We want to bid on a school authority's tender for four-wheel robot car kits, about 5,000 a year. Pupils of twelve and up build the car with a screwdriver and a spanner, with no glue or soldering on their side, then program it. The lessons are written for the Arduino Uno, so it has to take standard Uno shields. It's a cheap product and price will weigh most in the scoring. Schools also want to buy broken pieces one by one.

It runs indoors on level floors. It should follow a line of 19 mm black tape, stop short of walls and boxes, follow a hand held close in front, and look a quarter turn to either side without turning the car. The mazes have 350 mm lanes and it must turn round inside one. I want at least 0.5 m/s on a charged battery with 200 g of the pupils' own stuff on top. Ready to run it should weigh no more than 800 g. Built up, wires and all, it goes into a storage bay 300 long, 180 wide and 190 mm high.

Power is 7.4 V nominal from two 18650 cells, which the schools already stock (up to 18.4 mm across, 65 mm long). We need an hour of driving per charge. It should charge in the car from an ordinary 5 V USB-C charger in under three hours. Somebody will put a cell in backwards, and that must do no harm. The teacher must be able to switch the car off without picking it up.

The designer's answer:

**What the car has to push**

At the brief's limits the car weighs 0.8 kg plus 0.2 kg of load. That is 9.8 N, or about 2.5 N on each wheel if the weight is spread evenly. The hardest duty is turning in a 350 mm lane, when the tyres scrub sideways. A wheel can't be asked for more than its tyre grips. With a friction of 0.8 and a 66 mm wheel that is 0.8 x 2.5 N x 33 mm = 0.066 N m.

**Turning inside a lane**

Steered front wheels are the first option. With a 116 mm wheelbase and 30 degrees of lock, the middle of the rear axle runs on a radius of 116 / tan 30 = 201 mm. That circle is over 400 mm across, so steering loses. Fixed wheels driven separately on each side turn the car about its own middle. The furthest point is the infrared module's lens, 133 mm out, so the car sweeps about 267 mm.

One motor a side with a belt would save two motors, but each would need 0.13 N m. The motor and gearbox I want to use give 0.08 N m at stall, so there are four of them.

**Gearmotors along the car**

A size 130 brushed motor is cheap and fast enough. It runs at 9,600 rpm on 6 V. The bridge chip loses about 2 V, which leaves 5.4 V. Through 48:1 that gives 9,600 x 0.9 / 48 = 180 rpm, or 0.62 m/s. A ratio of 120:1 would give 0.25 m/s and miss the target. At 20:1 the stall torque would be about 0.033 N m, half of what full grip can ask.

The motor lies along the car and a crown gear turns the drive through a right angle. This leaves a channel 36.6 mm wide between the shafts' inner ends for wires. Each motor shaft ends 54.3 mm inboard of its axle, so the 116 mm wheelbase leaves 7 mm between front and rear motors.

The four stages are 3 x 4 x 1.5 x 2.667. The last three share two axes 11.25 mm apart: the output shaft, on which the second gear idles, and a 1.5 mm steel pin. The last mesh carries the most, 0.08 N m / 8 mm = 10 N. On a 2.1 mm face of module 0.5 that is 10 / (2.1 x 0.5 x 0.36) = 26 MPa, and acetal stands about 60 once, or about 25 over millions of turns. Driving steadily on the level asks about 26 x 0.004 / 0.08 = 1.3 MPa. Nylon and acetal alternate through the train except at the last mesh, which is acetal on acetal, slow and greased.

**Two identical decks**

One deck with the motors hung below would save a sheet. Its underside would sit 44 mm up, and the line sensors would need 27.5 mm spacers and hang exposed with the motors. I use two decks 40 mm apart, with motors between them and boards on top. Both have the same outline and holes, so there is one spare part and one cutting file.

They are laser-cut from 2.5 mm acrylic, which needs no tool for an outline full of slots. The 200 g load halfway between post rows 99.5 mm apart gives 2 N x 99.5 / 4 = 50 N mm. On the 55 mm of width left beside the holes that is under 1 MPa. Three times that at a hole's edge is still well below the 10 MPa or so that acrylic carries for years. Aluminium of the same thickness would add about 180 g to the pair and break the 800 g limit.

**Holding a gearbox to brittle sheet**

Each gearbox stands on the lower deck between two T-shaped acrylic plates that come up from below. Two M3 x 30 screws pinch plates and gearbox together. The plates' holes are oblong by 0.6 mm, so the heads can be pushed up tight against a sheet that is a little thick or thin before the screws are drawn. The strip of deck between the plates is 0.08 mm wider than the gearbox, so the screws pinch it too.

**Wheels that pupils push on**

The rim is ABS, with a socket that grips the two flats of the shaft by 0.035 mm of interference. I estimate 75 N to push it on, still to be tested. The rubber tyre springs over the rim's flanges, and four keys drive it.

**Seeing lines, walls and hands**

Four reflex sensors sit under the nose at 13 mm pitch, so 19 mm tape anywhere under the row covers at least one. An ultrasonic ranger on a 9 g servo looks 90 degrees either way. The head weighs about 13 g and needs under 0.001 N m to start quickly; the servo is rated at 0.04. A small infrared module, turned 31 degrees outward at the front left, sees a hand up close.

**Cells, charging and the off switch**

The two cells lie side by side in a closed box on the upper deck, with the charger board in its front end. The charger boosts 5 V from USB-C, balances the cells and feeds them 0.65 A. A 5 A fuse and a protection circuit guard the output. Ribs at each plus end let only the cell's button reach the contact, so a reversed cell should stay dead. The slide switch's lever stands out of the front end with nothing above it.

Two motors on each bridge take 2 A stalled, which is the L298N's limit.

**Processes at 5,000 kits**

Four gearmotors and wheels a car make 20,000 a year of each shell, gear and rim, so moulds pay and the shapes carry draft. Flat pieces stay laser-cut. Motors, servo, posts, screws and connectors are bought.

**Wires**

Motor leads rise through cross-shaped windows in the upper deck. Red goes to the same tag on every motor, so both wheels of a side turn alike. The shield gives each pin its own supply and ground, so sensors plug in without soldering. D0 and D1 stay free for loading programs.

**Building and mending**

Gearmotors come ready made. So does the battery box, which is screwed to the upper deck first and wired there. Pupils bolt the gearmotors to the lower deck, then fit the line sensors and posts. The upper deck follows with its box and board posts and the load strap threaded through it, then the boards and the pan head. The servo is run to mid travel before its horn goes on. The line sensors are plugged in on the way. The other plugs, the wheels, the cells and the lid come last, and the strap closes over the lid. Everything they fit comes off with the same tools.

**Check against the brief**

- Bay 300 x 180 x 190: met, at 255 x 154 x about 167 mm with the wire loops.
- 800 g: met. 618 g plus two 34 g cells is 686 g, or 718 g with heavy cells of about 50 g.
- Turning in 350 mm: missed for now. The sweep is 267 mm about the middle, but the pivot may drift and torque is short. With all wheels blocked the bridge's drop leaves the car 2.9 A, 0.8 A of it for the electronics. Each motor then gets about half its 1 A and gives about 0.04 N m, while full grip could ask 0.066. A MOSFET driver, limited to 2 A a bridge, must replace the L298N so that each motor gives its 0.08 N m. Its chip, current limit, voltage cap and board have to be worked out, and the turn then tested.
- 0.5 m/s: met on a charged battery, 0.62 m/s before rolling losses. At 0.5 m/s each motor still has 0.08 x 0.9 x (1 - 0.5 / 0.62) = 0.014 N m for them, and rolling at 5% of the weight takes 0.05 x 2.5 N x 33 mm = 0.004 N m. Fresh cells put about 6.4 V on 6 V motors, and up to 8.4 V once the MOSFET driver is in, so the new driver board must cap the drive at 6 V, whatever a pupil programs.
- 200 g load: to be tested. The deck is strong enough, but boards and wires take most of it. A 10 mm hook-and-loop strap round deck and battery box holds the load on the box's lid, near the car's middle, since a load over the rear boards would draw the pivot back and widen the turn. Centred under the strap, a load up to 75 mm long stays clear of the switch.
- Quarter turn each way: to be tested. The 21 splines under the servo's horn can leave the head up to 9 degrees off centre, so the servo needs 2 x (90 + 9) = 198 degrees. The usual 180 would fall short, and this one turns 270. The lessons must attach it with pulse limits of 833 and 2167 microseconds, a quarter turn each way, and shift both to centre the head. A program without these limits could drive the head into the wires behind it. The head's wire loop must also follow to both ends.
- Tape, walls and hand: to be tested. The ranger sits 135 mm up and may miss low objects, and only the left front corner has the infrared module. A second module must go in the matching hole at the right front, and a third, looking ahead from the lower deck, must catch low boxes. Their pins, wires and room have to be worked out.
- One hour: to be tested. 1.2 Ah allows 1.2 A on average.
- Charge under three hours: 1.2 / 0.65 = 1.8 h plus the taper, to be tested. Cells over 0.65 x 3 = 1.95 Ah would miss it, so the authority must say what the schools stock, and larger cells need a stronger charger.
- The schools' own cells: met in part. The box takes 18.4 x 65 mm, but only cells with a raised button make contact. Once the transistors below are in, the plus-end ribs must move behind the springs, so that flat cells touch and a raised button still can't crush a spring.
- Reversed cell: missed for now. The circuit stays open by only about 0.3 mm, and the cell presses the opposite spring nearly flat. A transistor in each cell's lead, switched on by that cell alone, must block a reversed cell even if it touches while the charger is plugged in. The transistors' type, their gate circuit and their place in the box have to be worked out.
- Switching off in place: met. This small lever is the only stop, and there are no brakes.
- Uno shields: met only in part. The controller has the 2 x 3 ICSP header that some of them need, but it takes them only in place of the sensor shield, which has no sockets on top and covers that header. Sockets for both must be added, with the upper shield clear of the plugs and of the turned head, and shared pins worked out.
- Hand tools: met once the kit holds the right ones. The M3, M2 and M1.6 nuts would need three spanners and the screws more than one screwdriver, so it needs one spanner with three mouths, 5.5, 4 and 3.2 mm, and one screwdriver with loose bits. Neither is in the parts list yet.
- Single spares: met, but a motor or a cell contact has soldered wires, so schools swap the whole gearmotor or battery box.
- Price: not costed. It weighs most in the scoring, so pieces, moulds and assembly must be priced before the bid.

The line sensors hang 8 mm above the floor, so the nose grounds on a ramp of about 7 degrees. I accept that for level floors.

**Cells, turns, sensors, tools and shields still to mend**

The model that follows doesn't yet have the cell transistors, the plus-end ribs behind the springs, the MOSFET driver with its 6 V cap, the two further infrared modules, the tools or the sockets on the sensor shield. All of them hold up the kit's release, the cell transistors first.

design.py (build123d, millimetres) builds the pieces and their assembly, and ends with product, the parts list, where each made piece names the folder of its shop programs. Its other words: bodies: what moves as one, the first standing still; joins: how the copies of a body hold; joints: a tree, each at 0 in the pose drawn; stops: copies that meet at the end of a range; couples: gears, screws, belts and cables; rolls: how it runs on the floor; cables: drawn only; order: each copy with the way it comes from, and how far; show: about six seconds of the product at work; along: threaded on before the wire is fixed; in_place: wound, tied or threaded where it sits; yearly: how many are made in a year; spec: the ratings, loads, sizes and flows of such a product; drives: what moves each axis; tools: tool points with their payload. Part 1 of 3:

FILE: design.py
"""Four-wheel skid-steer robot car kit. The nose points to -x, the left side to -y."""
import math
from functools import cache

from build123d import *


UP = (Align.CENTER, Align.CENTER, Align.MIN)
DOWN = (Align.CENTER, Align.CENTER, Align.MAX)
FLIP = Rot(180, 0, 0)
SIDES = (-1, 1)
DRAFT, PIN_DRAFT = 0.7, 0.55  # degrees, on moulded walls and in cored holes
SLOPE = math.tan(math.radians(DRAFT))
CORNER_R = 0.7  # half a wall, in the inside corners of the wheel's spokes and the battery tray
M3_HOLE, M2_HOLE, M1_6_HOLE, PILOT = 3.2, 2.2, 1.8, 1.6
NUT_H, LOCK_NUT_H = 2.4, 4  # the M3 nuts have nylon inserts, since they clamp plastics that shake
SIGNAL_D, POWER_D, PACK_D = 1.2, 1.4, 1.6  # wires of AWG 26, 24 and 22, over their insulation

# Skeleton
SHEET = 2.5  # all acrylic pieces
WHEEL_D, WHEELBASE, DECK_GAP = 66, 116, 40
AXLE_X, AXLE_Z = WHEELBASE / 2, WHEEL_D / 2
BOX_W = 22.5  # height of a gearbox, which sits on the lower deck
LOWER_TOP = AXLE_Z - BOX_W / 2
LOWER_Z, UPPER_Z = LOWER_TOP - SHEET, LOWER_TOP + DECK_GAP
UPPER_TOP = UPPER_Z + SHEET
GEARBOX_Y = 27.3  # inboard face of the gearboxes
WHEELS = {"front left": (-1, -1, 6), "rear left": (1, -1, 52), "front right": (-1, 1, 20), "rear right": (1, 1, 0)}  # end, side, turn of the wheel

# Deck
DECK_L, DECK_W, WAIST_W, TAB_L = 255, 148, 99, 34
HORN_X, BOW_BENDS = 95.5, ((122.3, 40), (113, 61.5))
PORT_X, PORT_D = 97.5, 20
SLOT_W, BOW_SLOT_X, BOW_SLOT_L, HORN_SLOT = 3.6, 116, 61, ((114.5, 37.5), (101, 63.5))
BOW_HOLES = ((124, 7), (116.5, 46.5), (110, 58.5))
TAB_HOLE, TAB_SLOT = (7, 68.8), (14, 3.4)
WINDOW, WINDOW_X, WINDOW_Y, WINDOW_PITCH = (7.5, 4.2), 94, 17.2, 7.9
CROSS_Y, CROSS_BARS = 22, ((19, 7), (6, 14))
MID_WINDOW, MID_WINDOW_Y = (8, 4.4), 21.4
SPARE_HOLES = ((-75.5, 0), (-84, 45), (-84, -45), (27, 0), (33.5, 0), (38.5, 5), (38.5, -5), (55, 42.5), (55, -42.5))
CORNER_POST, TAB_POST_Y = (99.5, 50), 56
DECK_POSTS = [(x * CORNER_POST[0], y * CORNER_POST[1]) for x in SIDES for y in SIDES] + [(0, y * TAB_POST_Y) for y in SIDES]
POST_AF, TALL_POST, SHORT_POST = 4.7, 30, 15

# Motor plate: the deck is trapped between the plates' heads and the gearbox, and pinched between their faces
PLATE_L, PLATE_W, PLATE_HEAD, PLATE_PLAY = 35, 12, (15, 5), 0.2
PLATE_TAKE_UP = 0.6  # the screw holes are oblong, so that the heads are pushed up tight on any sheet before the screws are drawn
WEB_PINCH, NUT_WINDOW = 0.08, (10, 10.5)  # the deck's web is so much wider than the gearbox; room for the lower nut and its spanner

# Gearbox: the output shaft is its z axis, z = 0 its inboard face, the motor lies at -x
BOX_T, BOX_NOSE, BOX_TAIL, BOX_R, BOX_WALL = 18.8, 11.3, -27, 5, 1.3
SEAM = BOX_T / 2
NECK_END, NECK_R, NECK_T = -37.5, 11.2, 17.5
MOUNT_X, MOUNT_PITCH, MOUNT_HOLE = -20.5, 17.5, 3.1  # TT gearmotor pattern for two M3 screws
CASE_SCREW, CASE_SCREW_SINK = (-23.7, 5.3), 1.9
PEG_AT, PEG_D, PEG_H = (8, 8), 1.5, 2
LUG_X, LUG_W, LUG_T = 14.3, 5.4, 3
HOOK_X, HOOK, HOOK_H, HOOK_RAMP = -32.6, (2.6, 4.6), 1.5, 1.8
PIP_D, PIP_H, COLLAR_D, COLLAR_H = 4, 2, 8, 0.5
SHAFT_D, SHAFT_FLAT, SHAFT_OUT, SHAFT_CORE = 5.4, 3.7, 9, 2  # TT gearmotor shaft with two flats
RUN_PLAY, PRESS, PINION_PRESS = 0.2, 0.035, 0.08  # wheel and disc go on by hand, with about 75 and 45 N, and the flats drive them
FLUTES, FLUTE_W, FLUTE_DEPTH = 8, 1.1, 0.25  # leave gripping ribs in the sockets of wheel and disc
HUB_SEAT, DISC_SEAT = BOX_T + 0.9, -1.5  # shoulders where the flats end
PIN_X, PIN_D, PIN_L, PIN_Z, PIN_PLAY = -11.25, 1.5, 18, -0.1, 0.4

# Gear train, 3 x 4 x 1.5 x 2.667 = 48:1, greased like its bushes
MODULE, PRESSURE, BACKLASH = 0.5, math.radians(20), 0.1
PINION_TEETH, CROWN_TEETH = 8, 24
STAGES = ((9, 36), (18, 27), (12, 32))  # pinion and wheel of each spur stage
SHIFT = 0.4  # profile shift of the small pinions
PINION_X, PINION_L = -21.5, 4.8
CROWN_R, CROWN_Z = (5.8, 7), (5, 6.6, 7.6, 12.3)  # underside, roots, tips, top of its pinion
SECOND_Z, THIRD_Z, OUTPUT_Z = (8.2, 10.1, 14.2), (12.4, 14.1, 16.5), (14.3, 16.4)
END_PLAY = 0.1

# Motor, size 130, with its strap and cable tie
MOTOR_FACE, MOTOR_D, MOTOR_T, CAN_L, CAP_L = -26.8, 20.1, 15.1, 20, 5
MOTOR_BOSS_D, MOTOR_SHAFT_D, MOTOR_SHAFT_L, MOTOR_PLAY = 6, 2, 9.5, 0.1
MOTOR_TAIL_D, MOTOR_TAIL_L = 10, 2  # the rear boss of a size 130 motor
MOTOR_END = MOTOR_FACE - CAN_L - CAP_L
CAP_RIB, CAP_RIB_Z = (4, 1.2, 1.2), 2.2
TAG_X, TAG_Y, TAG_TOP, LEAD_Z = MOTOR_END + 2.5, 7.6, 8.6, 8
STRAP_W, STRAP_T, STRAP_R, STRAP_TIP, STRAP_HOLE = 12.5, 0.8, 1.2, -28, MOTOR_TAIL_D + 0.3
STRAP_EYE = STRAP_HOLE + 2 * 3  # the strap widens round the boss
STRAP_WINDOW = (3.4, 5.2)
TIE_X, TIE_W, TIE_T = -41, 2.5, 1

# Wheel: z = 0 is the rim's inboard edge
RIM_Z, RIM_W, RIM_D, RIM_SEAT_D, RIM_BORE, FLANGE_T = 24.8, 25, 52, 48.4, 46, 1.5
RIM_WALL, LEDGE_D, STAR_Z = 1.3, 42.6, (20, 24.4)
SPOKES, SPOKE_TIP, SPOKE_TIP_W, SPOKE_ROOT = 5, 22, 5.2, 9.8
DISH_D, DISH_FLOOR_D, DISH_DEPTH = 15, 10.5, 2.8
DIMPLE_AT, DIMPLE_D, DIMPLE_DEPTH = 14.5, 2.4, 0.3  # one in each spoke
HUB_D, SOCKET_L, RIB_T, RIB_Z = 8, 8.6, 1, (2, 13)
TREAD_H, TREAD_BLOCKS, TYRE_WALL, BEAD_T, TYRE_STRETCH = 0.8, 20, 1.3, 2, 0.1
TYRE_KEYS, TYRE_KEY, TYRE_KEY_PLAY = 4, 1.2, 0.2  # ribs across the rim's seat that drive the tyre's beads
SIDEWALL_R, CROWN_W = 29.3, 12.6
SHOULDER_BLOCK, CROWN_BLOCK = (7.4, 12), (0.8, 6)  # rows, from and to, across the tread
BLOCK_ARC, BLOCK_L, BLOCK_SKEW = 12, 6.4, 3.6
DISC_D, DISC_T, DISC_HUB, DISC_SLOTS, DISC_SLOT, DISC_SLOT_R = 25, 1.8, (8, 4.6), 20, (3.6, 1.3), 9.2

# Servo, its plate and the head
PAN_X, PAN_Y = -72, 8.5
SERVO_L, SERVO_W, SERVO_EARS, SERVO_EAR_T, SERVO_HOLES = 22.8, 12.2, 32.3, 2.5, 27.8  # 9 g micro servo
SERVO_UP, SERVO_DOWN, SERVO_MID, SERVO_COLLAR, SPLINE_D, SPLINE_TOP = 7.3, 15.9, -5.3, 11.5, 4.8, 14.7
HORN_T, HORN_REACH, HORN_SCREW_Y = 1.5, 16.5, 13.5
SERVO_PLATE, SERVO_PLATE_X, SERVO_POST_Y = (30.5, 41), 4.2, 11
SERVO_Z = UPPER_TOP + TALL_POST + SHEET
HEAD_Z = SERVO_Z + SPLINE_TOP + HORN_T
FOOT_FRONT, FOOT_BACK, FOOT_W, FOOT_HOLE, NECK_W, BEND_R = -7, 6.5, 38, 8, 21, 2.5
FACE_W, FACE_H, EAR_H, BROW_H, EAR_ROOT, EYE_Z, EYE_PITCH, EYE_D = 47, 31.3, 35, 32.6, 15, 17.3, 26, 16
FACE_BACK, FACE_Z = FOOT_FRONT - BEND_R, SHEET + BEND_R
RANGER_HOLE, RANGER_PINS_Y = (20.5, 8.25), 8.3

# Battery box: the origin is the middle of its underside
PACK_AT, PACK_L, PACK_W, PACK_H, PACK_WALL, PACK_SEAM, PACK_R = (0.5, -25.8), 90, 43, 22, 1.3, 14.5, 2.5
PACK_SCREW_X = (-15, 25)
LOAD_STRAP_W, LOAD_STRAP_T, LOAD_STRAP_X, LOAD_STRAP_PLAY = 10, 1.5, -6.2, 0.3  # passes between a tray nut and a controller post
LEAD_HOLE, LEAD_HOLE_D, VENT_AT, VENT_D = (-15, 11.3), 4, (9.5, 9), 2.5
LEAD_GRIP, LEAD_GRIP_Y, LEAD_GRIP_Z = 1.4, 16.8, 2.2  # slots in the rear bulkhead that pinch the wires
WIRE_WAY = 1.5  # between cradles and side walls, where the wires lie below the cells
LID_PLAY, RAIL_L, RAIL_W, RAIL_H, LID_TRAVEL = 0.1, 4, 1.4, 1.5, 5
BARB_H, BARB_W, BARB_ANGLE, BARB_RAMP = 0.8, 8, 35, 2  # lets go at 4 to 8 N
CELL_D, CELL_L, CELL_BUTTON, CELL_X, CELL_Y = 18.4, 65, 1.2, 5.7, 9.4  # 18650 cells
CELL_Z = PACK_WALL + CELL_D / 2
CRADLE_OFF, CRADLE_T, CRADLE_H, KEEPER_L, CELL_PLAY = 25, 0.9, 6.5, 50, 0.3  # ribs under and over the cells
# End stops leave a cell CELL_FLOAT to float, half of its contacts' preload, so no knock opens a contact or overbends it.
# At the plus end they stand ahead of the free contact: only the button reaches it, and a cell put in backwards stays dead.
STOP_T, STOP_H, STOP_LEAD_IN, CELL_FLOAT = 1.1, 16, (0.8, 2), 0.5
MARK, MARK_OFF = (6, 1, 0.3), 19  # plus and minus in the floor
CONTACT_T, CONTACT_W, CONTACT_TOP, CONTACT_BACK, CONTACT_STRAIGHT = 0.2, 8, 19.2, 5.5, 3
CONTACT_LEG, CONTACT_TIP, CONTACT_ANGLE, CONTACT_TURN, CONTACT_R, CONTACT_HOLE = 7.5, 1.4, 10, 20, 1, 1.6
CONTACT_PRELOAD = 6  # degrees that the free leg leans further than it sits on the cell
CONTACT_FOLD, CONTACT_HOLE_Z = CONTACT_R + CONTACT_T / 2, 2 - CONTACT_BACK  # the fold's sprung legs grip its wall and two ribs behind it
CONTACT_NOSE = CONTACT_T + CONTACT_LEG * math.sin(math.radians(CONTACT_ANGLE))  # off the wall
BULKHEAD_T, BULKHEAD_H, BACK_RIB_W, BACK_RIB_Y = 1.3, 20.4, 1, 3  # walls that carry the contacts
BULKHEAD_OFF = CELL_L / 2 + CONTACT_NOSE + BULKHEAD_T / 2
CHARGER_X, CHARGER_Z, CHARGER_SLIDE = -37.4, 9.7, 0.8
LAMP_Y, LAMP_WINDOW_D, LAMP_WINDOW_Z = 17.5, 3.5, 6.5  # the charging lamp shines down from the board
CHARGER_SCREW, CHARGER_RESTS = (-2.8, -4.7), ((4.6, 13.5), (-2, -18.4))
USB_Y, USB_WINDOW, USB_RECESS, USB_FACE, USB_MOUTH = 3.5, (9.8, 3.8), (13, 7), -44.55, -44.35  # USB Type-C: the plug's grip, 12.35 x 6.5, stops 0.45 off the mouth
SWITCH_Y, LEVER_L, LEVER_SLOT = -12.7, 5, 5  # in the front end, by the outboard corner, where nothing stands over it
BEAD_D, BEAD_L, BEAD_OFF, BEAD_SLOT = 2.4, 4, 8.5, 2.8  # the thermistor lies in the groove under the two cells and touches both
BEAD_Z = CELL_Z - math.sqrt(((CELL_D + BEAD_D) / 2) ** 2 - CELL_Y ** 2)

# Heat sink
SINK_W, SINK_D, SINK_H, SINK_BASE, SINK_BASE_T, SINK_FINS, SINK_FIN_T = 23, 15.8, 24.5, 6.7, 3.5, 6, 1.2
SINK_X, SINK_HOLE_Z = 5.5, 17.5

# Circuit boards: outline, screw holes, and the parts that are pieces of their own (piece, x, y, turn)
PCB, PITCH, PIN, TAIL, BAR_H, SOCKET_H, BENT_Z = 1.6, 2.54, 0.64, 3, 2.54, 8.5, 3.9
PIN_HOLE, PIN_GRIP = 1, 0.62  # in a board, and between a socket's springs
PLUG_H = {1: 14, 3: 14, 4: 10.5, 6: 14}  # by the number of ways
UNO_AT = (18, 50.8)
UNO_OUTLINE = ((0, 0), (66, 0), (66, 2.5), (68.6, 5.1), (68.6, 37.8), (66, 40.4), (66, 51.8), (64.5, 53.3), (0, 53.3))  # Arduino Uno
UNO_HOLES = ((13.97, 2.54), (15.24, 50.8), (66.04, 7.62), (66.04, 35.56))  # Arduino Uno
UNO_ROWS, SHIELD_EDGE = (2.54, 50.8), 12.8
DRIVER_AT, DRIVER_SIZE, DRIVER_HOLES = (103.5, -22), 43, 37
TRACKER_SIZE, TRACKER_HOLE_X, TRACKER_HOLES, CHANNEL_PITCH = (44.5, 41.4), 2.3, 33.5, 10.16
CHANNELS = [(k - 1.5) * CHANNEL_PITCH for k in range(4)]
IR_AT, IR_TURN, IR_BOARD, IR_TAIL = (-89.5, -45), 211, (31.4, 14), 7.3
PROBE_BOARD, PROBE_TAIL, PROBE_PITCH, PROBE_SPACER = (25, 12), 13.3, 13, 2.5
RANGER_BOARD, CHARGER_BOARD = (45, 20.5), (12, 39)
CHARGER_PADS = {"B+": (4.2, 6.6), "BM": (4.2, 17.8), "B-": (4.2, -5.2), "OUT+": (0.5, -17.8), "OUT-": (4.2, -17.8)}
TERMINAL_PITCH, TERMINAL_WIRE_Z, JACK_Z, JACK_FRONT = 5, 3.6, 6.5, 13.7
PARTS = {
    "Controller board": {"J1": ("Socket strip 8", 54.61, UNO_ROWS[1], 0), "J2": ("Socket strip 10", 30.23, UNO_ROWS[1], 0), "J3": ("Socket strip 8", 36.83, UNO_ROWS[0], 0),
                         "J4": ("Socket strip 6", 57.15, UNO_ROWS[0], 0), "J5": ("Barrel socket", 10.5, 7.6, 0), "J6": ("ICSP header", 64.9, 27.94, 0)},
    "Shield board": {"J1": ("Stacking header 8", 54.61, UNO_ROWS[1], 0), "J2": ("Stacking header 8", 32.77, UNO_ROWS[1], 0), "J3": ("Stacking header 6", 39.37, UNO_ROWS[0], 0),
                     "J4": ("Stacking header 6", 57.15, UNO_ROWS[0], 0), **{f"J{5 + k}": ("Digital pin block", 57 - 11.4 * k, 34.4, 0) for k in range(4)},
                     "J9": ("Analogue pin block", 36, 21, 0), "J10": ("Terminal 2", 17.4, 10.5, -90), "J11": ("Header 2", 17.4, 18.2, 0)},
    "Driver board": {"J1": ("Terminal 3", -17.4, 7.7, -90), "J2": ("Terminal 2", -8, -17.3, 0), "J3": ("Terminal 2", -8, 17.3, 180), "J4": ("Header 6", -18.5, -7.8, 90),
                     "C1": ("Capacitor", -12, -6.6, 90), "C2": ("Capacitor", -4.8, 6.6, 90), "U1": ("Bridge chip", SINK_X + SINK_BASE, 0, -90)},
    "Tracking board": {"J1": ("Probe header", -20.3, 0, 90), "J2": ("Angled header 6", 12.5, 7, -90), **{f"RV{k + 1}": ("Round trimmer", -12.6, y, 90) for k, y in enumerate(CHANNELS)}},
    "Infrared board": {"J1": ("Angled header 3", -5.4, 0, 90), "RV1": ("Square trimmer", 9, -3.3, 0), "D1": ("Infrared emitter", 21.8, 3.3, -90), "D2": ("Infrared receiver", 21.8, -3.3, -90)},
    "Ranger board": {"J1": ("Angled header 4", 0, RANGER_PINS_Y, 0), **{ref: ("Transducer", s * EYE_PITCH / 2, 0, 90) for ref, s in zip(("MK1", "LS1"), SIDES)}},
    "Probe board": {"J1": ("Angled header 3", -11.1, 0, 90), "U1": ("Reflex sensor", 7.2, 0, 90)},
    "Charger board": {"SW1": ("Power switch", -3.75, SWITCH_Y, 90), "TH1": ("Thermistor", 4.6, 0, 0)},
}
UNDERSIDE = ("Stacking header 8", "Stacking header 6", "Transducer", "Thermistor")


def grid(columns, rows=1, pitch=PITCH):
    return [((c - (columns - 1) / 2) * pitch, (r - (rows - 1) / 2) * pitch) for c in range(columns) for r in range(rows)]


LEADS = {  # drill (one, or one for each lead), and the leads' places in the order of their numbers
    **{f"Socket strip {n}": (1, grid(n)) for n in (6, 8, 10)}, **{f"Stacking header {n}": (PIN_HOLE, grid(n)) for n in (6, 8)},
    **{f"Angled header {n}": (PIN_HOLE, grid(n)) for n in (3, 4, 6)}, **{f"Terminal {n}": (1.3, grid(n, 1, TERMINAL_PITCH)) for n in (2, 3)},
    **{f"Header {n}": (PIN_HOLE, grid(n)) for n in (2, 6)}, "ICSP header": (PIN_HOLE, grid(2, 3)), "Digital pin block": (PIN_HOLE, grid(4, 3)), "Analogue pin block": (PIN_HOLE, grid(6, 3)),
    "Probe header": (PIN_HOLE, [(c + x, 0) for c in CHANNELS for x, _ in grid(3)]),
    "Barrel socket": (3, [(0, 0), (-6, 0), (-3, -4.7)]),
    "Capacitor": (0.8, grid(2, 1, 3.5)),
    "Bridge chip": (PIN_HOLE, [((k - 7) * PITCH / 2, -4.58 - 2 * PITCH * (k % 2 == 0)) for k in range(15)]),  # Multiwatt 15, from the back of its tab
    "Round trimmer": (1, [(-2.5, 2.5), (0, -2.5), (2.5, 2.5)]), "Square trimmer": (0.8, [(-PITCH, 0), (0, PITCH), (PITCH, 0)]),
    "Infrared emitter": (0.9, grid(2)), "Infrared receiver": (0.9, grid(2)), "Transducer": (1, grid(2, 1, 10)),
    "Reflex sensor": (1, [(-2.75, 1.27), (-2.75, -1.27), (2.75, -1.27), (2.75, 1.27)]), "Thermistor": (0.7, grid(1, 2, 1.6)),
    "Power switch": ((0.9, 0.9, 0.9, 1.5, 1.5), grid(3, 1, 2) + grid(2, 1, 8.2)),  # three pins, and the frame's two legs
}
PEGS = {"Reflex sensor": ((2.5, (0, 1.9)), (2.5, (0, -1.9)), (1, (-4.65, -2.45)))}  # bare holes for the TCRT5000's two clips and its pip


def on_deck(origin, turn, points):
    """Points of a board, as they lie on the deck."""
    return [tuple(Vector(*p).rotate(Axis.Z, turn) + Vector(*origin))[:2] for p in points]


UNO_POSTS = on_deck(UNO_AT, 180, UNO_HOLES[:3])
SERVO_POSTS = [(-AXLE_X, s * SERVO_POST_Y) for s in SIDES]
DRIVER_POSTS = on_deck(DRIVER_AT, 0, [(-DRIVER_HOLES / 2, s * DRIVER_HOLES / 2) for s in SIDES])
TRACKER_POSTS = [(AXLE_X, 0), (AXLE_X, TRACKER_HOLES)]
PACK_SCREWS = on_deck(PACK_AT, 0, [(x, 0) for x in PACK_SCREW_X])
LOAD_STRAP_SLOTS = on_deck(PACK_AT, 0, [(LOAD_STRAP_X, s * ((PACK_W + LOAD_STRAP_T) / 2 + LID_PLAY)) for s in SIDES])
PROBES = [(-BOW_SLOT_X, x) for x, _ in grid(4, 1, PROBE_PITCH)]


# ---------------------------------------------------------------- acrylic pieces

def deck_outline():
    plate_x = AXLE_X + MOUNT_X
    with BuildSketch() as deck:
        with BuildLine():
            bow = ThreePointArc((BOW_BENDS[0][0], -BOW_BENDS[0][1]), (DECK_L / 2, 0), BOW_BENDS[0])
            bend = TangentArc(bow @ 1, BOW_BENDS[1], tangent=bow % 1)
            horn = TangentArc(bend @ 1, (HORN_X, DECK_W / 2), tangent=bend % 1)
            flank = Polyline(horn @ 1, (HORN_X, WAIST_W / 2), (TAB_L / 2, WAIST_W / 2), (TAB_L / 2, DECK_W / 2), (0, DECK_W / 2))
            mirror([bend, horn, *flank.edges()], Plane.XZ)
            mirror(about=Plane.YZ)
        make_face()
        fillet([v for v in deck.vertices() if abs(v.Y) > DECK_W / 2 - 0.1 and abs(v.X) > 1], 0.8)
        for x in SIDES:
            with Locations((x * PORT_X, 0)):
                Circle(PORT_D / 2, mode=Mode.SUBTRACT)
            with Locations((x * BOW_SLOT_X, 0)):
                SlotCenterToCenter(BOW_SLOT_L, SLOT_W, rotation=90, mode=Mode.SUBTRACT)
            for y in SIDES:
                a, b = (Vector(x * u, y * v) for u, v in HORN_SLOT)
                SlotCenterPoint((a + b) / 2, b, SLOT_W, mode=Mode.SUBTRACT)
                with Locations([(x * u, y * v) for u, v in (*BOW_HOLES, TAB_HOLE, (AXLE_X, SERVO_POST_Y), (AXLE_X, TRACKER_HOLES))]):
                    Circle(M3_HOLE / 2, mode=Mode.SUBTRACT)
                with Locations([(x * WINDOW_X, y * (WINDOW_Y + k * WINDOW_PITCH)) for k in range(4 if x > 0 else 3)]):
                    Rectangle(*WINDOW, mode=Mode.SUBTRACT)
                with Locations((x * AXLE_X, y * CROSS_Y)):  # room for a speed disc's reader, and a way for wires
                    for bar in CROSS_BARS:
                        Rectangle(*bar, mode=Mode.SUBTRACT)
                with Locations((x * plate_x, y * (GEARBOX_Y - (WEB_PINCH + SHEET + PLATE_PLAY) / 2))):  # slot for the inner motor plate
                    Rectangle(PLATE_W + PLATE_PLAY, SHEET + PLATE_PLAY, mode=Mode.SUBTRACT)
                with Locations((x * plate_x, y * (GEARBOX_Y - SHEET - NUT_WINDOW[1] / 2))):
                    Rectangle(*NUT_WINDOW, mode=Mode.SUBTRACT)
                with Locations((x * plate_x, y * (GEARBOX_Y + BOX_T + WEB_PINCH / 2 + SHEET))):  # notch for the outer plate
                    Rectangle(PLATE_W + PLATE_PLAY, 2 * SHEET, mode=Mode.SUBTRACT)
        with GridLocations(1, 2 * UNO_POSTS[0][1], 1, 2):
            Rectangle(*TAB_SLOT, mode=Mode.SUBTRACT)
        with GridLocations(1, 2 * MID_WINDOW_Y, 1, 2):
            Rectangle(*MID_WINDOW, mode=Mode.SUBTRACT)
        with Locations(LOAD_STRAP_SLOTS):  # the outer one runs into the slot in the tab
            Rectangle(LOAD_STRAP_W + 2 * LOAD_STRAP_PLAY, LOAD_STRAP_T + 2 * LOAD_STRAP_PLAY, mode=Mode.SUBTRACT)
        paired = [(u, s * v) for u, v in (*DRIVER_POSTS, IR_AT) for s in SIDES]
        with Locations([*DECK_POSTS, *UNO_POSTS[1:], *paired, *PACK_SCREWS, *SPARE_HOLES, (-AXLE_X, 0), (AXLE_X, 0)]):
            Circle(M3_HOLE / 2, mode=Mode.SUBTRACT)
    return deck.sketch


def make_deck():
    with BuildPart() as deck:
        extrude(deck_outline(), SHEET, dir=(0, 0, 1))
    return deck.part


def motor_plate_outline():
    """y = 0 is the shoulder of the head, which lies under the deck."""
    with BuildSketch() as plate:
        Rectangle(*PLATE_HEAD, align=(Align.CENTER, Align.MAX))
        Rectangle(PLATE_W, PLATE_L - PLATE_HEAD[1], align=(Align.CENTER, Align.MIN))
        fillet(plate.vertices().group_by(Axis.Y)[0] + plate.vertices().group_by(Axis.Y)[-1], 2)
        with Locations([(0, AXLE_Z - LOWER_Z + s * MOUNT_PITCH / 2) for s in SIDES]):
            SlotCenterToCenter(PLATE_TAKE_UP, M3_HOLE, rotation=90, mode=Mode.SUBTRACT)
    return plate.sketch


def make_motor_plate():
    with BuildPart() as plate:
        extrude(motor_plate_outline(), SHEET)
    return plate.part


def servo_plate_outline():
    """The origin lies on the servo's output axis."""
    with BuildSketch() as plate:
        with Locations((SERVO_PLATE_X, SERVO_MID)):
            RectangleRounded(*SERVO_PLATE, 2)
        with Locations((0, SERVO_MID)):
            Rectangle(SERVO_W + 0.5, SERVO_L + 0.5, mode=Mode.SUBTRACT)
            with GridLocations(1, SERVO_HOLES, 1, 2):
                Circle(M2_HOLE / 2, mode=Mode.SUBTRACT)
        with Locations((SERVO_POSTS[0][0] - PAN_X, SERVO_MID)):
            SlotCenterToCenter(2 * (SERVO_POST_Y + PAN_Y + SERVO_MID), M3_HOLE, rotation=90, mode=Mode.SUBTRACT)
    return plate.sketch


def make_servo_plate():
    with BuildPart() as plate:
        extrude(servo_plate_outline(), SHEET)
    return plate.part


def foot_outline():
    with BuildSketch() as foot:
        with Locations(((FOOT_FRONT + FOOT_BACK) / 2, 0)):
            RectangleRounded(FOOT_BACK - FOOT_FRONT, FOOT_W, 1)
        Circle(FOOT_HOLE / 2, mode=Mode.SUBTRACT)
        with GridLocations(1, 2 * HORN_SCREW_Y, 1, 2):
            Circle(M2_HOLE / 2, mode=Mode.SUBTRACT)
    return foot.sketch


def face_outline():
    """The head's upright, with its two ears; y = 0 where the bend ends."""
    half = [(FACE_W / 2, 0), (FACE_W / 2, EAR_H + 0.6), (EAR_ROOT, FACE_H), (NECK_W / 2, FACE_H), (NECK_W / 2, BROW_H)]
    with BuildSketch() as face:
        Polygon(*half, *[(-x, y) for x, y in half[::-1]], align=None)
        fillet(face.vertices().group_by(Axis.Y)[0] + face.vertices().group_by(Axis.Y)[-1], 0.8)
        with Locations((0, EYE_Z)):
            with GridLocations(EYE_PITCH, 1, 2, 1):
                Circle(EYE_D / 2 + 0.15, mode=Mode.SUBTRACT)
            with GridLocations(2 * RANGER_HOLE[0], 2 * RANGER_HOLE[1], 2, 2):
                Circle(M1_6_HOLE / 2, mode=Mode.SUBTRACT)
            with Locations((0, RANGER_PINS_Y)):
                SlotCenterToCenter(3 * PITCH, 2.8, mode=Mode.SUBTRACT)  # clears the header's solder joints
    return face.sketch


def make_head_bracket():
    with BuildPart() as bracket:
        extrude(foot_outline(), SHEET)
        with BuildSketch(Plane.XZ):
            with Locations((FOOT_FRONT, FACE_Z)):
                Circle(BEND_R + SHEET)
                Circle(BEND_R, mode=Mode.SUBTRACT)
                Rectangle(FOOT_W, FOOT_W, align=Align.MAX, mode=Mode.INTERSECT)
        extrude(amount=NECK_W / 2, both=True)
        extrude(Plane.YZ.offset(FACE_BACK - SHEET) * Pos(0, FACE_Z) * face_outline(), SHEET, dir=(1, 0, 0))
    return bracket.part


# ---------------------------------------------------------------- gearmotor

def flatted(d, across):
    """A circle with two flats, which face along x."""
    with BuildSketch() as section:
        Circle(d / 2)
        Rectangle(across, d + 1, mode=Mode.INTERSECT)
    return section.sketch


def shaft_socket(depth):
    """From z = 0 up. It grips the flatted shaft by the straight ribs that stand between its drafted flutes."""
    with BuildPart() as socket:
        with BuildSketch(), PolarLocations(0, FLUTES // 2, angular_range=180):
            Rectangle(2 * SHAFT_D, FLUTE_W)
        extrude(amount=depth, taper=DRAFT)
        extrude(flatted(SHAFT_D - PRESS + 2 * FLUTE_DEPTH, SHAFT_FLAT - PRESS + 2 * FLUTE_DEPTH), depth, taper=DRAFT, mode=Mode.INTERSECT)
        extrude(flatted(SHAFT_D - PRESS, SHAFT_FLAT - PRESS), depth)
    return socket.part


def along_motor(x, z=SEAM):
    """A plane across the motor; the flats of a section on it face along z."""
    return Plane((x, 0, z), x_dir=(0, 0, 1), z_dir=(1, 0, 0))


def gearbox_plan(inset):
    tail = BOX_TAIL if not inset else MOTOR_FACE + inset
    with BuildSketch() as plan:
        with Locations(((BOX_NOSE - inset + tail) / 2, 0)):
            Rectangle(BOX_NOSE - inset - tail, BOX_W - 2 * inset)
        fillet(plan.vertices().group_by(Axis.X)[-1], BOX_R - inset)
        fillet(plan.vertices().group_by(Axis.X)[0], 1)
    return plan.sketch


def cored(d, depth):
    """A moulded hole from z = 0 up, which widens by the least draft."""
    with BuildPart() as pin:
        Cone(d / 2, d / 2 + depth * math.tan(math.radians(PIN_DRAFT)), depth, align=UP)
    return pin.part


def gearbox_half(bush_top, pin_top):
    """What the two shells share. The outer face lies on z = 0, the seam on z = SEAM."""
    seam = Plane.XY.offset(SEAM)
    with BuildPart() as room:
        extrude(seam * gearbox_plan(BOX_WALL), SEAM - BOX_WALL, dir=(0, 0, -1), taper=DRAFT)
        with Locations((0, 0, BOX_WALL)):
            Cone(3.9, 3.8, bush_top - BOX_WALL, align=UP, mode=Mode.SUBTRACT)
            with Locations((PIN_X, 0)):
                Cone(2, 1.9, pin_top - BOX_WALL, align=UP, mode=Mode.SUBTRACT)
            for s in SIDES:
                for x, y, foot, top in ((MOUNT_X, MOUNT_PITCH / 2, 2.85, 2.7), (*CASE_SCREW, 3.2, 2.2), (*PEG_AT, 1.85, 1.7)):
                    with Locations((x, s * y)):
                        Cone(foot, top, SEAM - BOX_WALL, align=UP, mode=Mode.SUBTRACT)
                with Locations((MOTOR_FACE + 2.5, s * (BOX_W / 2 - 2.5))):  # ties the two bosses to the corner
                    Cone(2.3, 2.2, SEAM - BOX_WALL, align=UP, mode=Mode.SUBTRACT)
    with BuildPart() as pocket:
        extrude(along_motor(NECK_END) * flatted(MOTOR_D + MOTOR_PLAY, MOTOR_T + MOTOR_PLAY), MOTOR_FACE + 1 - NECK_END)
        split(bisect_by=Plane((MOTOR_FACE, 0, SEAM - MOTOR_T / 2), z_dir=(-1, 0, SLOPE)))
    with BuildPart() as half:
        extrude(seam * gearbox_plan(0), SEAM, dir=(0, 0, -1), taper=DRAFT)
        fillet(half.edges().group_by(Axis.Z)[0], 0.6)
        extrude(along_motor(NECK_END) * flatted(2 * NECK_R, NECK_T), BOX_TAIL + 1 - NECK_END)
        with BuildSketch(seam):
            with Locations((LUG_X - 0.6, 0)):
                RectangleRounded(LUG_W + 1.2, LUG_W, 1)
            with Locations((LUG_X, 0)):
                Circle(1.5, mode=Mode.SUBTRACT)
        extrude(amount=-LUG_T / 2)
        with BuildSketch(Plane.XZ):  # hook, with a ramp for the strap
            with Locations((HOOK_X - HOOK[0] / 2, SEAM - NECK_T / 2)):
                Polygon((0, 0), (HOOK_RAMP, -HOOK_H), (HOOK[0], -HOOK_H), (HOOK[0], 0), align=None)
        extrude(amount=HOOK[1] / 2, both=True)
        split(bisect_by=seam, keep=Keep.BOTTOM)
        add(room.part, mode=Mode.SUBTRACT)
        split(bisect_by=Plane((NECK_END, 0, SEAM), z_dir=(1, 0, SLOPE)))
        add(pocket.part, mode=Mode.SUBTRACT)
        with Locations(along_motor(MOTOR_FACE)):
            Cylinder(MOTOR_BOSS_D / 2 + 0.05, BOX_WALL + 0.5, align=UP, mode=Mode.SUBTRACT)
        with Locations([(MOUNT_X, s * MOUNT_PITCH / 2) for s in SIDES]):
            add(cored(MOUNT_HOLE, SEAM), mode=Mode.SUBTRACT)
        with Locations([(MOTOR_FACE + 2.4, s * MOUNT_PITCH / 2, SEAM / 3) for s in SIDES]):  # cores out the corners
            add(cored(1.8, SEAM), mode=Mode.SUBTRACT)
        add(cored(SHAFT_D + RUN_PLAY, SEAM), mode=Mode.SUBTRACT)
    return half.part


def make_inner_shell():
    with BuildPart() as shell:
        add(gearbox_half(SECOND_Z[0] - END_PLAY, CROWN_Z[0] - END_PLAY))
        with Locations((PIN_X, 0)):
            Cone(PIP_D / 2 - 0.1, PIP_D / 2, PIP_H, align=DOWN)
        with Locations((PIN_X, 0, PIN_Z - PIN_PLAY)):
            add(cored(PIN_D, SEAM), mode=Mode.SUBTRACT)
        with Locations([(CASE_SCREW[0], s * CASE_SCREW[1]) for s in SIDES]):
            add(cored(M2_HOLE, SEAM), mode=Mode.SUBTRACT)
            Cylinder(2.05, CASE_SCREW_SINK, align=UP, mode=Mode.SUBTRACT)
        with Locations([(PEG_AT[0], s * PEG_AT[1], SEAM) for s in SIDES]):
            Cone(PEG_D / 2, PEG_D / 2 - 0.1, PEG_H, align=UP)
    return shell.part


def make_outer_shell():
    inside = BOX_T - THIRD_Z[2] - END_PLAY
    with BuildPart() as shell:
        add(gearbox_half(inside, inside))
        Cylinder(COLLAR_D / 2, COLLAR_H, align=DOWN)
        Cylinder((SHAFT_D + RUN_PLAY) / 2, COLLAR_H, align=DOWN, mode=Mode.SUBTRACT)
        with Locations((PIN_X, 0, BOX_T - PIN_Z - PIN_L)):
            Cylinder(PIN_D / 2 + 0.02, SEAM, align=UP, mode=Mode.SUBTRACT)
        with Locations([(CASE_SCREW[0], s * CASE_SCREW[1], BOX_WALL) for s in SIDES]):
            add(cored(PILOT - 0.1, SEAM), mode=Mode.SUBTRACT)
        with Locations([(PEG_AT[0], s * PEG_AT[1], SEAM - 2 * PEG_H) for s in SIDES]):
            add(cored(PEG_D + 0.05, 2 * PEG_H), mode=Mode.SUBTRACT)
    return shell.part


def tooth_angle(teeth, shift, r):
    """Half the angle that an involute tooth fills at the radius r."""
    involute = lambda a: math.tan(a) - a
    base = MODULE * teeth / 2 * math.cos(PRESSURE)
    thick = MODULE * (math.pi / 2 + 2 * shift * math.tan(PRESSURE)) - BACKLASH / 2
    return thick / (MODULE * teeth) + involute(PRESSURE) - involute(math.acos(min(1, base / r)))


def gear_outline(teeth, shift=0, gap_first=False):
    """Involute spur teeth, with a tooth on +x, or a gap."""
    pitch_r = MODULE * teeth / 2
    root, tip = pitch_r - MODULE * ((1.1 if shift > 0 else 1.25) - shift), pitch_r + MODULE * (shift + (0.8 if shift > 0 else 1))
    start = max(root, pitch_r * math.cos(PRESSURE))
    step = 2 * math.pi / teeth
    at = lambda k, side, r: (r * math.cos(a := (k + gap_first / 2) * step + side * tooth_angle(teeth, shift, r)), r * math.sin(a))
    radii = (start if start > root + 0.05 else root, (start + tip) / 2, tip)
    with BuildLine() as tooth:
        for side in SIDES:
            ThreePointArc(*[at(0, side, r) for r in radii])
            if radii[0] > root:
                Line(at(0, side, root), at(0, side, start))
        Line(at(0, -1, tip), at(0, 1, tip))
        Line(at(0, 1, root), at(1, -1, root))
    with BuildSketch() as gear:
        make_face([edge.rotate(Axis.Z, k * 360 / teeth) for k in range(teeth) for edge in tooth.edges()])
    return gear.sketch


def crown_tooth(r):
    """The section of a crown tooth at the radius r: a rack that rolls with the motor's pinion there."""
    rolling = r * PINION_TEETH / CROWN_TEETH
    lean = math.tan(math.acos(MODULE * PINION_TEETH / 2 * math.cos(PRESSURE) / rolling))
    half = math.pi * r / CROWN_TEETH - rolling * tooth_angle(PINION_TEETH, SHIFT, rolling) - BACKLASH / 2
    flank = [(half + lean * (SEAM - rolling - z), z) for z in CROWN_Z[1:3]]
    with BuildSketch(Plane.YZ.offset(r)) as tooth:
        Polygon(*flank, *[(-y, z) for y, z in flank[::-1]], align=None)
    return tooth.sketch


def make_motor_pinion():
    with BuildPart() as pinion:
        extrude(gear_outline(PINION_TEETH, SHIFT, True), PINION_L, dir=(0, 0, 1))
        Cylinder((MOTOR_SHAFT_D - PINION_PRESS) / 2, PINION_L, align=UP, mode=Mode.SUBTRACT)
    return pinion.part


def make_crown_gear():
    with BuildPart() as tooth:
        loft([crown_tooth(r) for r in CROWN_R], ruled=True)
    with BuildPart() as gear:
        with Locations((0, 0, CROWN_Z[0])):
            Cylinder(CROWN_R[1] + 0.15, CROWN_Z[1] - CROWN_Z[0], align=UP)
        with PolarLocations(0, CROWN_TEETH):
            add(tooth.part)
        extrude(Pos(0, 0, CROWN_Z[1]) * gear_outline(STAGES[0][0], SHIFT, True), CROWN_Z[3] - CROWN_Z[1], dir=(0, 0, 1))
        Cylinder((PIN_D + RUN_PLAY) / 2, BOX_T, align=UP, mode=Mode.SUBTRACT)
    return gear.part


def compound_gear(wheel, pinion, heights, bore):
    with BuildPart() as gear:
        extrude(Pos(0, 0, heights[0]) * wheel, heights[1] - heights[0], dir=(0, 0, 1))
        extrude(Pos(0, 0, heights[1]) * pinion, heights[2] - heights[1], dir=(0, 0, 1))
        Cylinder((bore + RUN_PLAY) / 2, BOX_T, align=UP, mode=Mode.SUBTRACT)
    return gear.part


def make_second_gear():
    return compound_gear(gear_outline(STAGES[0][1], -SHIFT), gear_outline(STAGES[1][0], 0, True), SECOND_Z, SHAFT_D)


def make_third_gear():
    return compound_gear(gear_outline(STAGES[1][1]), gear_outline(STAGES[2][0], SHIFT + 0.1, True), THIRD_Z, PIN_D)


def make_output_gear():
    with BuildPart() as gear:
        extrude(Pos(0, 0, -SHAFT_OUT) * flatted(SHAFT_D, SHAFT_FLAT), BOX_T + 2 * SHAFT_OUT)
        with Locations((0, 0, DISC_SEAT)):
            Cylinder(SHAFT_D / 2, HUB_SEAT - DISC_SEAT, align=UP)
        chamfer(gear.edges().group_by(Axis.Z)[0] + gear.edges().group_by(Axis.Z)[-1], 0.3)
        extrude(Pos(0, 0, OUTPUT_Z[0]) * gear_outline(STAGES[2][1]), OUTPUT_Z[1] - OUTPUT_Z[0], dir=(0, 0, 1))
        with Locations(Pos(0, 0, -SHAFT_OUT), Pos(0, 0, BOX_T + SHAFT_OUT) * FLIP):  # cored from both ends
            Cone(SHAFT_CORE / 2, SHAFT_CORE / 2 - 0.17, SEAM + SHAFT_OUT - 1, align=UP, mode=Mode.SUBTRACT)
    return gear.part


def strap_window_x():
    return HOOK_X + HOOK[0] / 2 - STRAP_WINDOW[0] / 2


def make_motor_strap():
    """Drawn about the motor's axis."""
    with BuildPart() as strap:
        with BuildSketch(Plane.XZ) as side:
            for grow, mode in ((STRAP_T, Mode.ADD), (0, Mode.SUBTRACT)):
                with Locations((MOTOR_END - grow, 0)):
                    RectangleRounded(BOX_W * 2, NECK_T + 2 * grow, STRAP_R + grow, align=(Align.MIN, Align.CENTER), mode=mode)
            split(bisect_by=Plane.YZ.offset(STRAP_TIP), keep=Keep.BOTTOM)
        extrude(amount=STRAP_W / 2, both=True)
        with BuildSketch(along_motor(MOTOR_END, 0)):
            add(flatted(STRAP_EYE, NECK_T - 2 * STRAP_R))
        extrude(amount=-STRAP_T)
        with Locations((strap_window_x(), 0)):
            Box(*STRAP_WINDOW, BOX_W, mode=Mode.SUBTRACT)
        with Locations(along_motor(MOTOR_END, 0)):
            Cylinder(STRAP_HOLE / 2, 2 * STRAP_T, mode=Mode.SUBTRACT)
    return strap.part


def make_motor_can():
    with BuildPart() as can:
        extrude(along_motor(MOTOR_FACE - CAN_L) * flatted(MOTOR_D, MOTOR_T), CAN_L)
        fillet(can.edges().group_by(Axis.X)[-1], 0.6)
        with Locations(along_motor(MOTOR_FACE)):
            Cylinder(MOTOR_BOSS_D / 2, 1.6, align=UP)
            Cylinder(MOTOR_SHAFT_D / 2 + 0.03, 2 * CAN_L, mode=Mode.SUBTRACT)
    return can.part


def make_motor_cap():
    with BuildPart() as cap:
        extrude(along_motor(MOTOR_END) * flatted(MOTOR_D, MOTOR_T), CAP_L)
        fillet(cap.edges().group_by(Axis.X)[0], 1)
        with Locations(along_motor(MOTOR_END)):
            Cylinder(MOTOR_TAIL_D / 2, MOTOR_TAIL_L, align=DOWN)
            Cylinder(MOTOR_SHAFT_D / 2 + 0.03, 2 * CAP_L, mode=Mode.SUBTRACT)
        with Locations([(MOTOR_END + CAP_L, s * MOTOR_D / 2, SEAM) for s in SIDES]):  # notches for the can's tabs, each between two ribs
            Box(4, 1.2, 3, mode=Mode.SUBTRACT)
            with Locations([(-CAP_RIB[0] / 2, 0, s * CAP_RIB_Z) for s in SIDES]):
                Box(*CAP_RIB)
        with Locations([(TAG_X, s * TAG_Y, SEAM + TAG_TOP) for s in SIDES]):
            Box(2.2, 0.4, 4, align=DOWN, mode=Mode.SUBTRACT)
    return cap.part


def make_motor_tags():
    with BuildPart() as tags:
        with Locations([(TAG_X, s * TAG_Y, SEAM + TAG_TOP) for s in SIDES]):
            Box(2.2, 0.4, 4, align=DOWN)
    return tags.part


def make_motor_rotor():
    with BuildPart() as rotor:
        Cylinder(MOTOR_SHAFT_D / 2, CAN_L + CAP_L + MOTOR_SHAFT_L + 2.5, align=DOWN)
        chamfer(rotor.edges().filter_by(GeomType.CIRCLE), 0.2)
        with PolarLocations(MOTOR_SHAFT_D / 2, 10):  # straight knurl under the pinion
            Box(0.2, 0.2, PINION_L - 1, align=DOWN, mode=Mode.SUBTRACT)
    return rotor.part


def make_cable_tie():
    """It goes round can and strap, and holds the two leads down on the outboard side."""
    with BuildPart() as tie:
        with BuildSketch(along_motor(TIE_X)):
            for grow, mode in ((TIE_T, Mode.ADD), (0, Mode.SUBTRACT)):
                crest = Vector(0, MOTOR_D / 2 + grow)
                corner = Vector(NECK_T / 2 + STRAP_T + grow, STRAP_W / 2 + grow / 2)
                over_lead = Vector(LEAD_Z, TAG_Y) + Vector(0, 0.6 * POWER_D + 1.1 * grow).rotate(Axis.Z, -35)
                with BuildLine():
                    can = ThreePointArc(crest.rotate(Axis.Z, 22), crest, crest.rotate(Axis.Z, -13))
                    Polyline(can @ 1, over_lead, corner, (corner.X, 0))
                    Polyline(can @ 0, (-corner.X, corner.Y), (-corner.X, 0))
                    mirror(about=Plane.XZ)
                make_face(mode=mode)
        extrude(amount=TIE_W / 2, both=True)
        with Locations((TIE_X, STRAP_W / 2, SEAM + NECK_T / 2 + STRAP_T)):
            Box(4.4, 4.4, 3.6, align=UP)
    return tie.part


def make_speed_disc():
    with BuildPart() as disc:
        with BuildSketch():
            Circle(DISC_D / 2)
            with PolarLocations(DISC_SLOT_R, DISC_SLOTS):
                Rectangle(*DISC_SLOT, mode=Mode.SUBTRACT)
        extrude(amount=DISC_T)
        Cone(DISC_HUB[0] / 2 + 0.1, DISC_HUB[0] / 2, DISC_HUB[1], align=UP)
        with Locations(Pos(0, 0, DISC_HUB[1]) * FLIP):
            add(shaft_socket(DISC_HUB[1]), mode=Mode.SUBTRACT)
    return disc.part


# ---------------------------------------------------------------- wheel

def star_outline(inset=0):
    """Five tapered spokes, one along +x."""
    step = 360 / SPOKES
    root = SPOKE_ROOT - 1.35 * inset
    corners = [(SPOKE_TIP - inset, s * (SPOKE_TIP_W / 2 - 0.8 * inset)) for s in SIDES] + [Vector(root, 0).rotate(Axis.Z, step / 2)]
    with BuildSketch() as star:
        Polygon(*[Vector(p).rotate(Axis.Z, k * step) for k in range(SPOKES) for p in corners], align=None)
        fillet([v for v in star.vertices() if Vector(v).length < root + 1], 3 + inset)
        fillet([v for v in star.vertices() if Vector(v).length > SPOKE_TIP - inset], max(1.8 - inset, 1))
    return star.sketch


def make_rim():
    seat, lip, bore = RIM_SEAT_D / 2, RIM_D / 2, RIM_BORE / 2
    hub_end, floor = HUB_SEAT - RIM_Z, STAR_Z[1] - DISH_DEPTH
    ceiling = STAR_Z[1] - RIM_WALL
    with BuildPart() as rib:
        with BuildSketch(Plane.XZ):
            Polygon((HUB_D / 2 - 0.5, RIB_Z[0]), (HUB_D / 2 + 1, RIB_Z[0]), (bore - 1, RIB_Z[1]), (bore + 0.2, RIB_Z[1]), (bore + 0.2, STAR_Z[0] + 1), (HUB_D / 2 - 0.5, STAR_Z[0] + 1), align=None)
            with Locations((DISH_FLOOR_D / 2, STAR_Z[0])):
                Rectangle(SPOKE_TIP - DISH_FLOOR_D / 2 - 1, ceiling - STAR_Z[0] + 0.3, align=Align.MIN)
        extrude(amount=RIB_T + CORNER_R, both=True)
        with BuildSketch(Plane.YZ) as web:
            Trapezoid(RIB_T + 2 * SLOPE * RIM_W, RIM_W, 90 - DRAFT, rotation=180, align=(Align.CENTER, Align.MAX))
            with Locations((0, ceiling)):
                Rectangle(2 * SPOKE_TIP_W, RIM_W, align=(Align.CENTER, Align.MIN))
            fillet([v for v in web.vertices().group_by(Axis.Y)[1] if abs(v.X) < RIB_T], CORNER_R)
        extrude(amount=RIM_D, mode=Mode.INTERSECT)
    with BuildPart() as hollow:  # behind the spokes
        extrude(Pos(0, 0, STAR_Z[0]) * star_outline(RIM_WALL), ceiling - STAR_Z[0], taper=3)
        fillet(hollow.edges().group_by(Axis.Z)[-1], CORNER_R)
    with BuildPart() as rim:
        with BuildSketch(Plane.XZ) as section:
            Polygon((bore, 0), (lip, 0), (lip, FLANGE_T - 0.1), (seat, FLANGE_T), (seat, RIM_W - FLANGE_T), (lip, RIM_W - FLANGE_T + 0.1), (lip, RIM_W), (bore - 0.1, RIM_W),
                    (bore - 0.3, STAR_Z[0] + 2), (LEDGE_D / 2 + 0.1, STAR_Z[0] + 2), (LEDGE_D / 2, STAR_Z[0]), (bore - STAR_Z[0] * SLOPE, STAR_Z[0]), align=None)
            fillet(section.vertices().group_by(Axis.Y)[-1], 0.5)
        revolve(axis=Axis.Z)
        extrude(Pos(0, 0, STAR_Z[0]) * star_outline(), STAR_Z[1] - STAR_Z[0], taper=3)
        fillet(rim.faces().filter_by(Axis.Z).filter_by_position(Axis.Z, STAR_Z[1], STAR_Z[1] + 0.01).edges(), 0.6)
        add(hollow.part, mode=Mode.SUBTRACT)
        with BuildSketch(Plane.XZ) as hub:  # hub tube and the floor of the dish
            roots = (HUB_D / 2 + SLOPE * RIM_W, floor - RIM_WALL), (DISH_D / 2 + 0.6, ceiling)
            Polygon((0, hub_end), (HUB_D / 2, hub_end), roots[0], (DISH_FLOOR_D / 2 + 0.6, floor - RIM_WALL), roots[1],
                    (roots[1][0] + CORNER_R, ceiling), (roots[1][0] + CORNER_R, ceiling + RIM_WALL / 2), (0, ceiling + RIM_WALL / 2), align=None)
            fillet([hub.vertices().sort_by_distance(root)[0] for root in roots], CORNER_R)
        revolve(axis=Axis.Z)
        with PolarLocations(0, SPOKES):
            add(rib.part)
        with Locations((0, 0, floor)):
            Cone(DISH_FLOOR_D / 2, DISH_D / 2, DISH_DEPTH, align=UP, mode=Mode.SUBTRACT)
        with Locations((0, 0, STAR_Z[1])), PolarLocations(DIMPLE_AT, SPOKES):
            Cone(DIMPLE_D / 4, DIMPLE_D / 2, DIMPLE_DEPTH, align=DOWN, mode=Mode.SUBTRACT)
        with Locations((0, 0, RIM_W / 2)), PolarLocations(seat + TYRE_KEY, TYRE_KEYS):
            Box(TYRE_KEY + 0.3, TYRE_KEY, RIM_W - FLANGE_T, align=(Align.MAX, Align.CENTER, Align.CENTER))
        with Locations((0, 0, hub_end)):
            add(shaft_socket(SOCKET_L), mode=Mode.SUBTRACT)
        extrude(Pos(0, 0, hub_end + SOCKET_L) * flatted(SHAFT_D - PRESS, SHAFT_FLAT - PRESS), floor - RIM_WALL - hub_end - SOCKET_L, taper=DRAFT, mode=Mode.SUBTRACT)
        mouth = flatted(SHAFT_D + 2 * FLUTE_DEPTH, SHAFT_FLAT + 2 * FLUTE_DEPTH)
        extrude(Pos(0, 0, hub_end) * mouth, 0.8, taper=30, mode=Mode.SUBTRACT)  # lead-in
    return rim.part


def tyre_section(grow):
    """The casing's outline, grown outward, from the rim's flanges up; y = 0 is the middle of the tread."""
    half, low, top = RIM_W / 2 + min(grow, 0) + 0.15 * (grow > 0), RIM_D / 2 + 0.05 - min(grow, 0), WHEEL_D / 2 - TREAD_H + grow
    with BuildSketch() as section:
        with BuildLine():
            crown = Line((top, -CROWN_W / 2), (top, CROWN_W / 2))
            shoulder = TangentArc(crown @ 1, (SIDEWALL_R + grow / 3, half), tangent=crown % 1)
            wall = Polyline(shoulder @ 1, (low, half), (low, 0))
            mirror([shoulder, *wall.edges()], Plane.XZ)
        make_face()
    return section.sketch

def make_tyre():
    """z = 0 is the middle of the tread."""
    bead, seat, step = RIM_W / 2 - FLANGE_T, RIM_SEAT_D / 2 - TYRE_STRETCH, 360 / TREAD_BLOCKS
    blocks = []
    for s in SIDES:
        with BuildPart() as shoulder_block:
            with BuildSketch(Plane.XZ):
                add(tyre_section(TREAD_H))
                with Locations((SIDEWALL_R - 1, s * sum(SHOULDER_BLOCK) / 2)):
                    Rectangle(WHEEL_D / 2, SHOULDER_BLOCK[1] - SHOULDER_BLOCK[0], align=(Align.MIN, Align.CENTER), mode=Mode.INTERSECT)
                add(tyre_section(-TREAD_H), mode=Mode.SUBTRACT)
            revolve(axis=Axis.Z, revolution_arc=BLOCK_ARC)
        with BuildPart() as crown_block:
            with BuildSketch(Plane.YZ.offset(WHEEL_D / 2 - 2 * TREAD_H)):
                corners = ((1, -1, CROWN_BLOCK[0]), (1, 1, CROWN_BLOCK[0]), (-1, 1, CROWN_BLOCK[1]), (-1, -1, CROWN_BLOCK[1]))
                Polygon(*[((skew * BLOCK_SKEW + end * BLOCK_L) / 2, s * z) for skew, end, z in corners[::s]], align=None)
            extrude(amount=3 * TREAD_H, dir=(1, 0, 0))
            Cylinder(WHEEL_D / 2, RIM_W, rotation=(0, 0, 180), mode=Mode.INTERSECT)
        blocks += [Rot(0, 0, (step - BLOCK_ARC) / 2) * shoulder_block.part, Rot(0, 0, step * (3 + s) / 4) * crown_block.part]
    with BuildPart() as tyre:
        with BuildSketch(Plane.XZ):
            add(tyre_section(0))
            with Locations((seat, 0)):
                Rectangle(BEAD_T + 1 + TYRE_STRETCH, 2 * bead, align=(Align.MIN, Align.CENTER))
            add(tyre_section(-TYRE_WALL), mode=Mode.SUBTRACT)
            Rectangle(2 * (SIDEWALL_R - 1), 2 * (bead - BEAD_T), mode=Mode.SUBTRACT)
        revolve(axis=Axis.Z)
        with PolarLocations(0, TREAD_BLOCKS):
            add(blocks)
        with PolarLocations(RIM_SEAT_D / 2 + TYRE_KEY + TYRE_KEY_PLAY, TYRE_KEYS):  # notches for the rim's keys
            Box(2 * TYRE_KEY, TYRE_KEY + TYRE_KEY_PLAY, RIM_W, align=(Align.MAX, Align.CENTER, Align.CENTER), mode=Mode.SUBTRACT)
    return tyre.part


# ---------------------------------------------------------------- battery box

LID_INNER = PACK_W / 2 - PACK_WALL
LID_END = PACK_L / 2 - PACK_WALL - 0.3
BULKHEADS = [CELL_X + s * BULKHEAD_OFF for s in SIDES]
FRONT_WALL = -PACK_L / 2 + PACK_WALL / 2
FLOOR_EDGE = LID_INNER - SLOPE * (PACK_SEAM - PACK_WALL)
SWITCH_Z, USB_Z = CHARGER_Z + PCB + 2.2, CHARGER_Z - 1.6


def pack_section(inset, bottom, fall=DRAFT):
    """The box's upper part, seen from its end."""
    with BuildSketch() as section:
        with Locations((0, bottom)):
            Trapezoid(PACK_W - 2 * inset, PACK_H - inset - bottom, 90 - fall, align=(Align.CENTER, Align.MIN))
        fillet(section.vertices().group_by(Axis.Y)[-1], PACK_R - inset)
    return section.sketch


def cross_wall(x, thick, outline):
    """A wall across the box, drafted on both faces, `thick` at the height of the contacts."""
    with BuildPart() as wall:
        with BuildSketch(Plane.XZ):
            with Locations((x, 0.5)):
                Trapezoid(thick + 2 * SLOPE * (CONTACT_TOP - 0.5), PACK_H, 90 - DRAFT, align=(Align.CENTER, Align.MIN))
        extrude(amount=PACK_W / 2 - 0.5, both=True)
        extrude(Plane.YZ * outline, PACK_L, both=True, mode=Mode.INTERSECT)
    return wall.part


def charger_windows():
    """One takes the mouth of a USB-C socket, 9 x 3.3, under the board; the other lets the charging lamp's light out."""
    with BuildSketch(Plane.YZ.offset(FRONT_WALL)) as windows:
        with Locations((USB_Y, USB_Z)):
            RectangleRounded(*USB_WINDOW, 0.6)
        with Locations((LAMP_Y, LAMP_WINDOW_Z)):
            Circle(LAMP_WINDOW_D / 2)
    return windows.sketch


def plug_recess():
    with BuildSketch(Plane.YZ.offset(USB_FACE)) as recess, Locations((USB_Y, USB_Z)):
        RectangleRounded(*USB_RECESS, 1)
    return recess.sketch


def rear_holes():
    with BuildSketch(Plane.YZ.offset(-FRONT_WALL)) as holes:
        with Locations(LEAD_HOLE):
            Circle(LEAD_HOLE_D / 2)
        with Locations(VENT_AT):
            Circle(VENT_D / 2)
    return holes.sketch


def upright_slot(y, z, width):
    """Seen from the box's end: open to the top, and drafted."""
    with BuildSketch() as slot, Locations((y, z)):
        Polygon(*[(s * (width / 2 + SLOPE * h), h) for s, h in ((-1, 0), (1, 0), (1, PACK_H), (-1, PACK_H))], align=None)
    return slot.sketch


def lever_notch():
    """The way down for the switch's lever; a tongue of the lid closes it above the seam."""
    with BuildPart() as notch:
        extrude(Plane.YZ.offset(FRONT_WALL) * upright_slot(SWITCH_Y, SWITCH_Z - 1.1, LEVER_SLOT), PACK_WALL, both=True)
    return notch.part


def contact_seat(stop):
    """The ribs round one contact. x = 0 is the bulkhead's face, and the cell's end stops stand `stop` off it."""
    with BuildPart() as stops:
        with BuildSketch(Plane.XY.offset(PACK_WALL)), GridLocations(1, CONTACT_W + CELL_PLAY + STOP_T, 1, 2), Locations((stop, 0)):
            Rectangle(stop + BULKHEAD_T / 2, STOP_T, align=(Align.MAX, Align.CENTER))
        extrude(amount=STOP_H - PACK_WALL, taper=PIN_DRAFT)
        with BuildSketch(Plane.XZ), Locations((stop, STOP_H)):
            Polygon((0, 0), (-STOP_LEAD_IN[0], 0), (0, -STOP_LEAD_IN[1]), align=None)
        extrude(amount=CONTACT_W, both=True, mode=Mode.SUBTRACT)
        with BuildSketch(Plane.XY.offset(CONTACT_TOP)), GridLocations(1, 2 * BACK_RIB_Y, 1, 2), Locations((-BULKHEAD_T / 2, 0)):
            Rectangle(2 * CONTACT_R - BULKHEAD_T / 2, BACK_RIB_W, align=(Align.MAX, Align.CENTER))
        extrude(amount=PACK_WALL - CONTACT_TOP, taper=-PIN_DRAFT)
    return stops.part
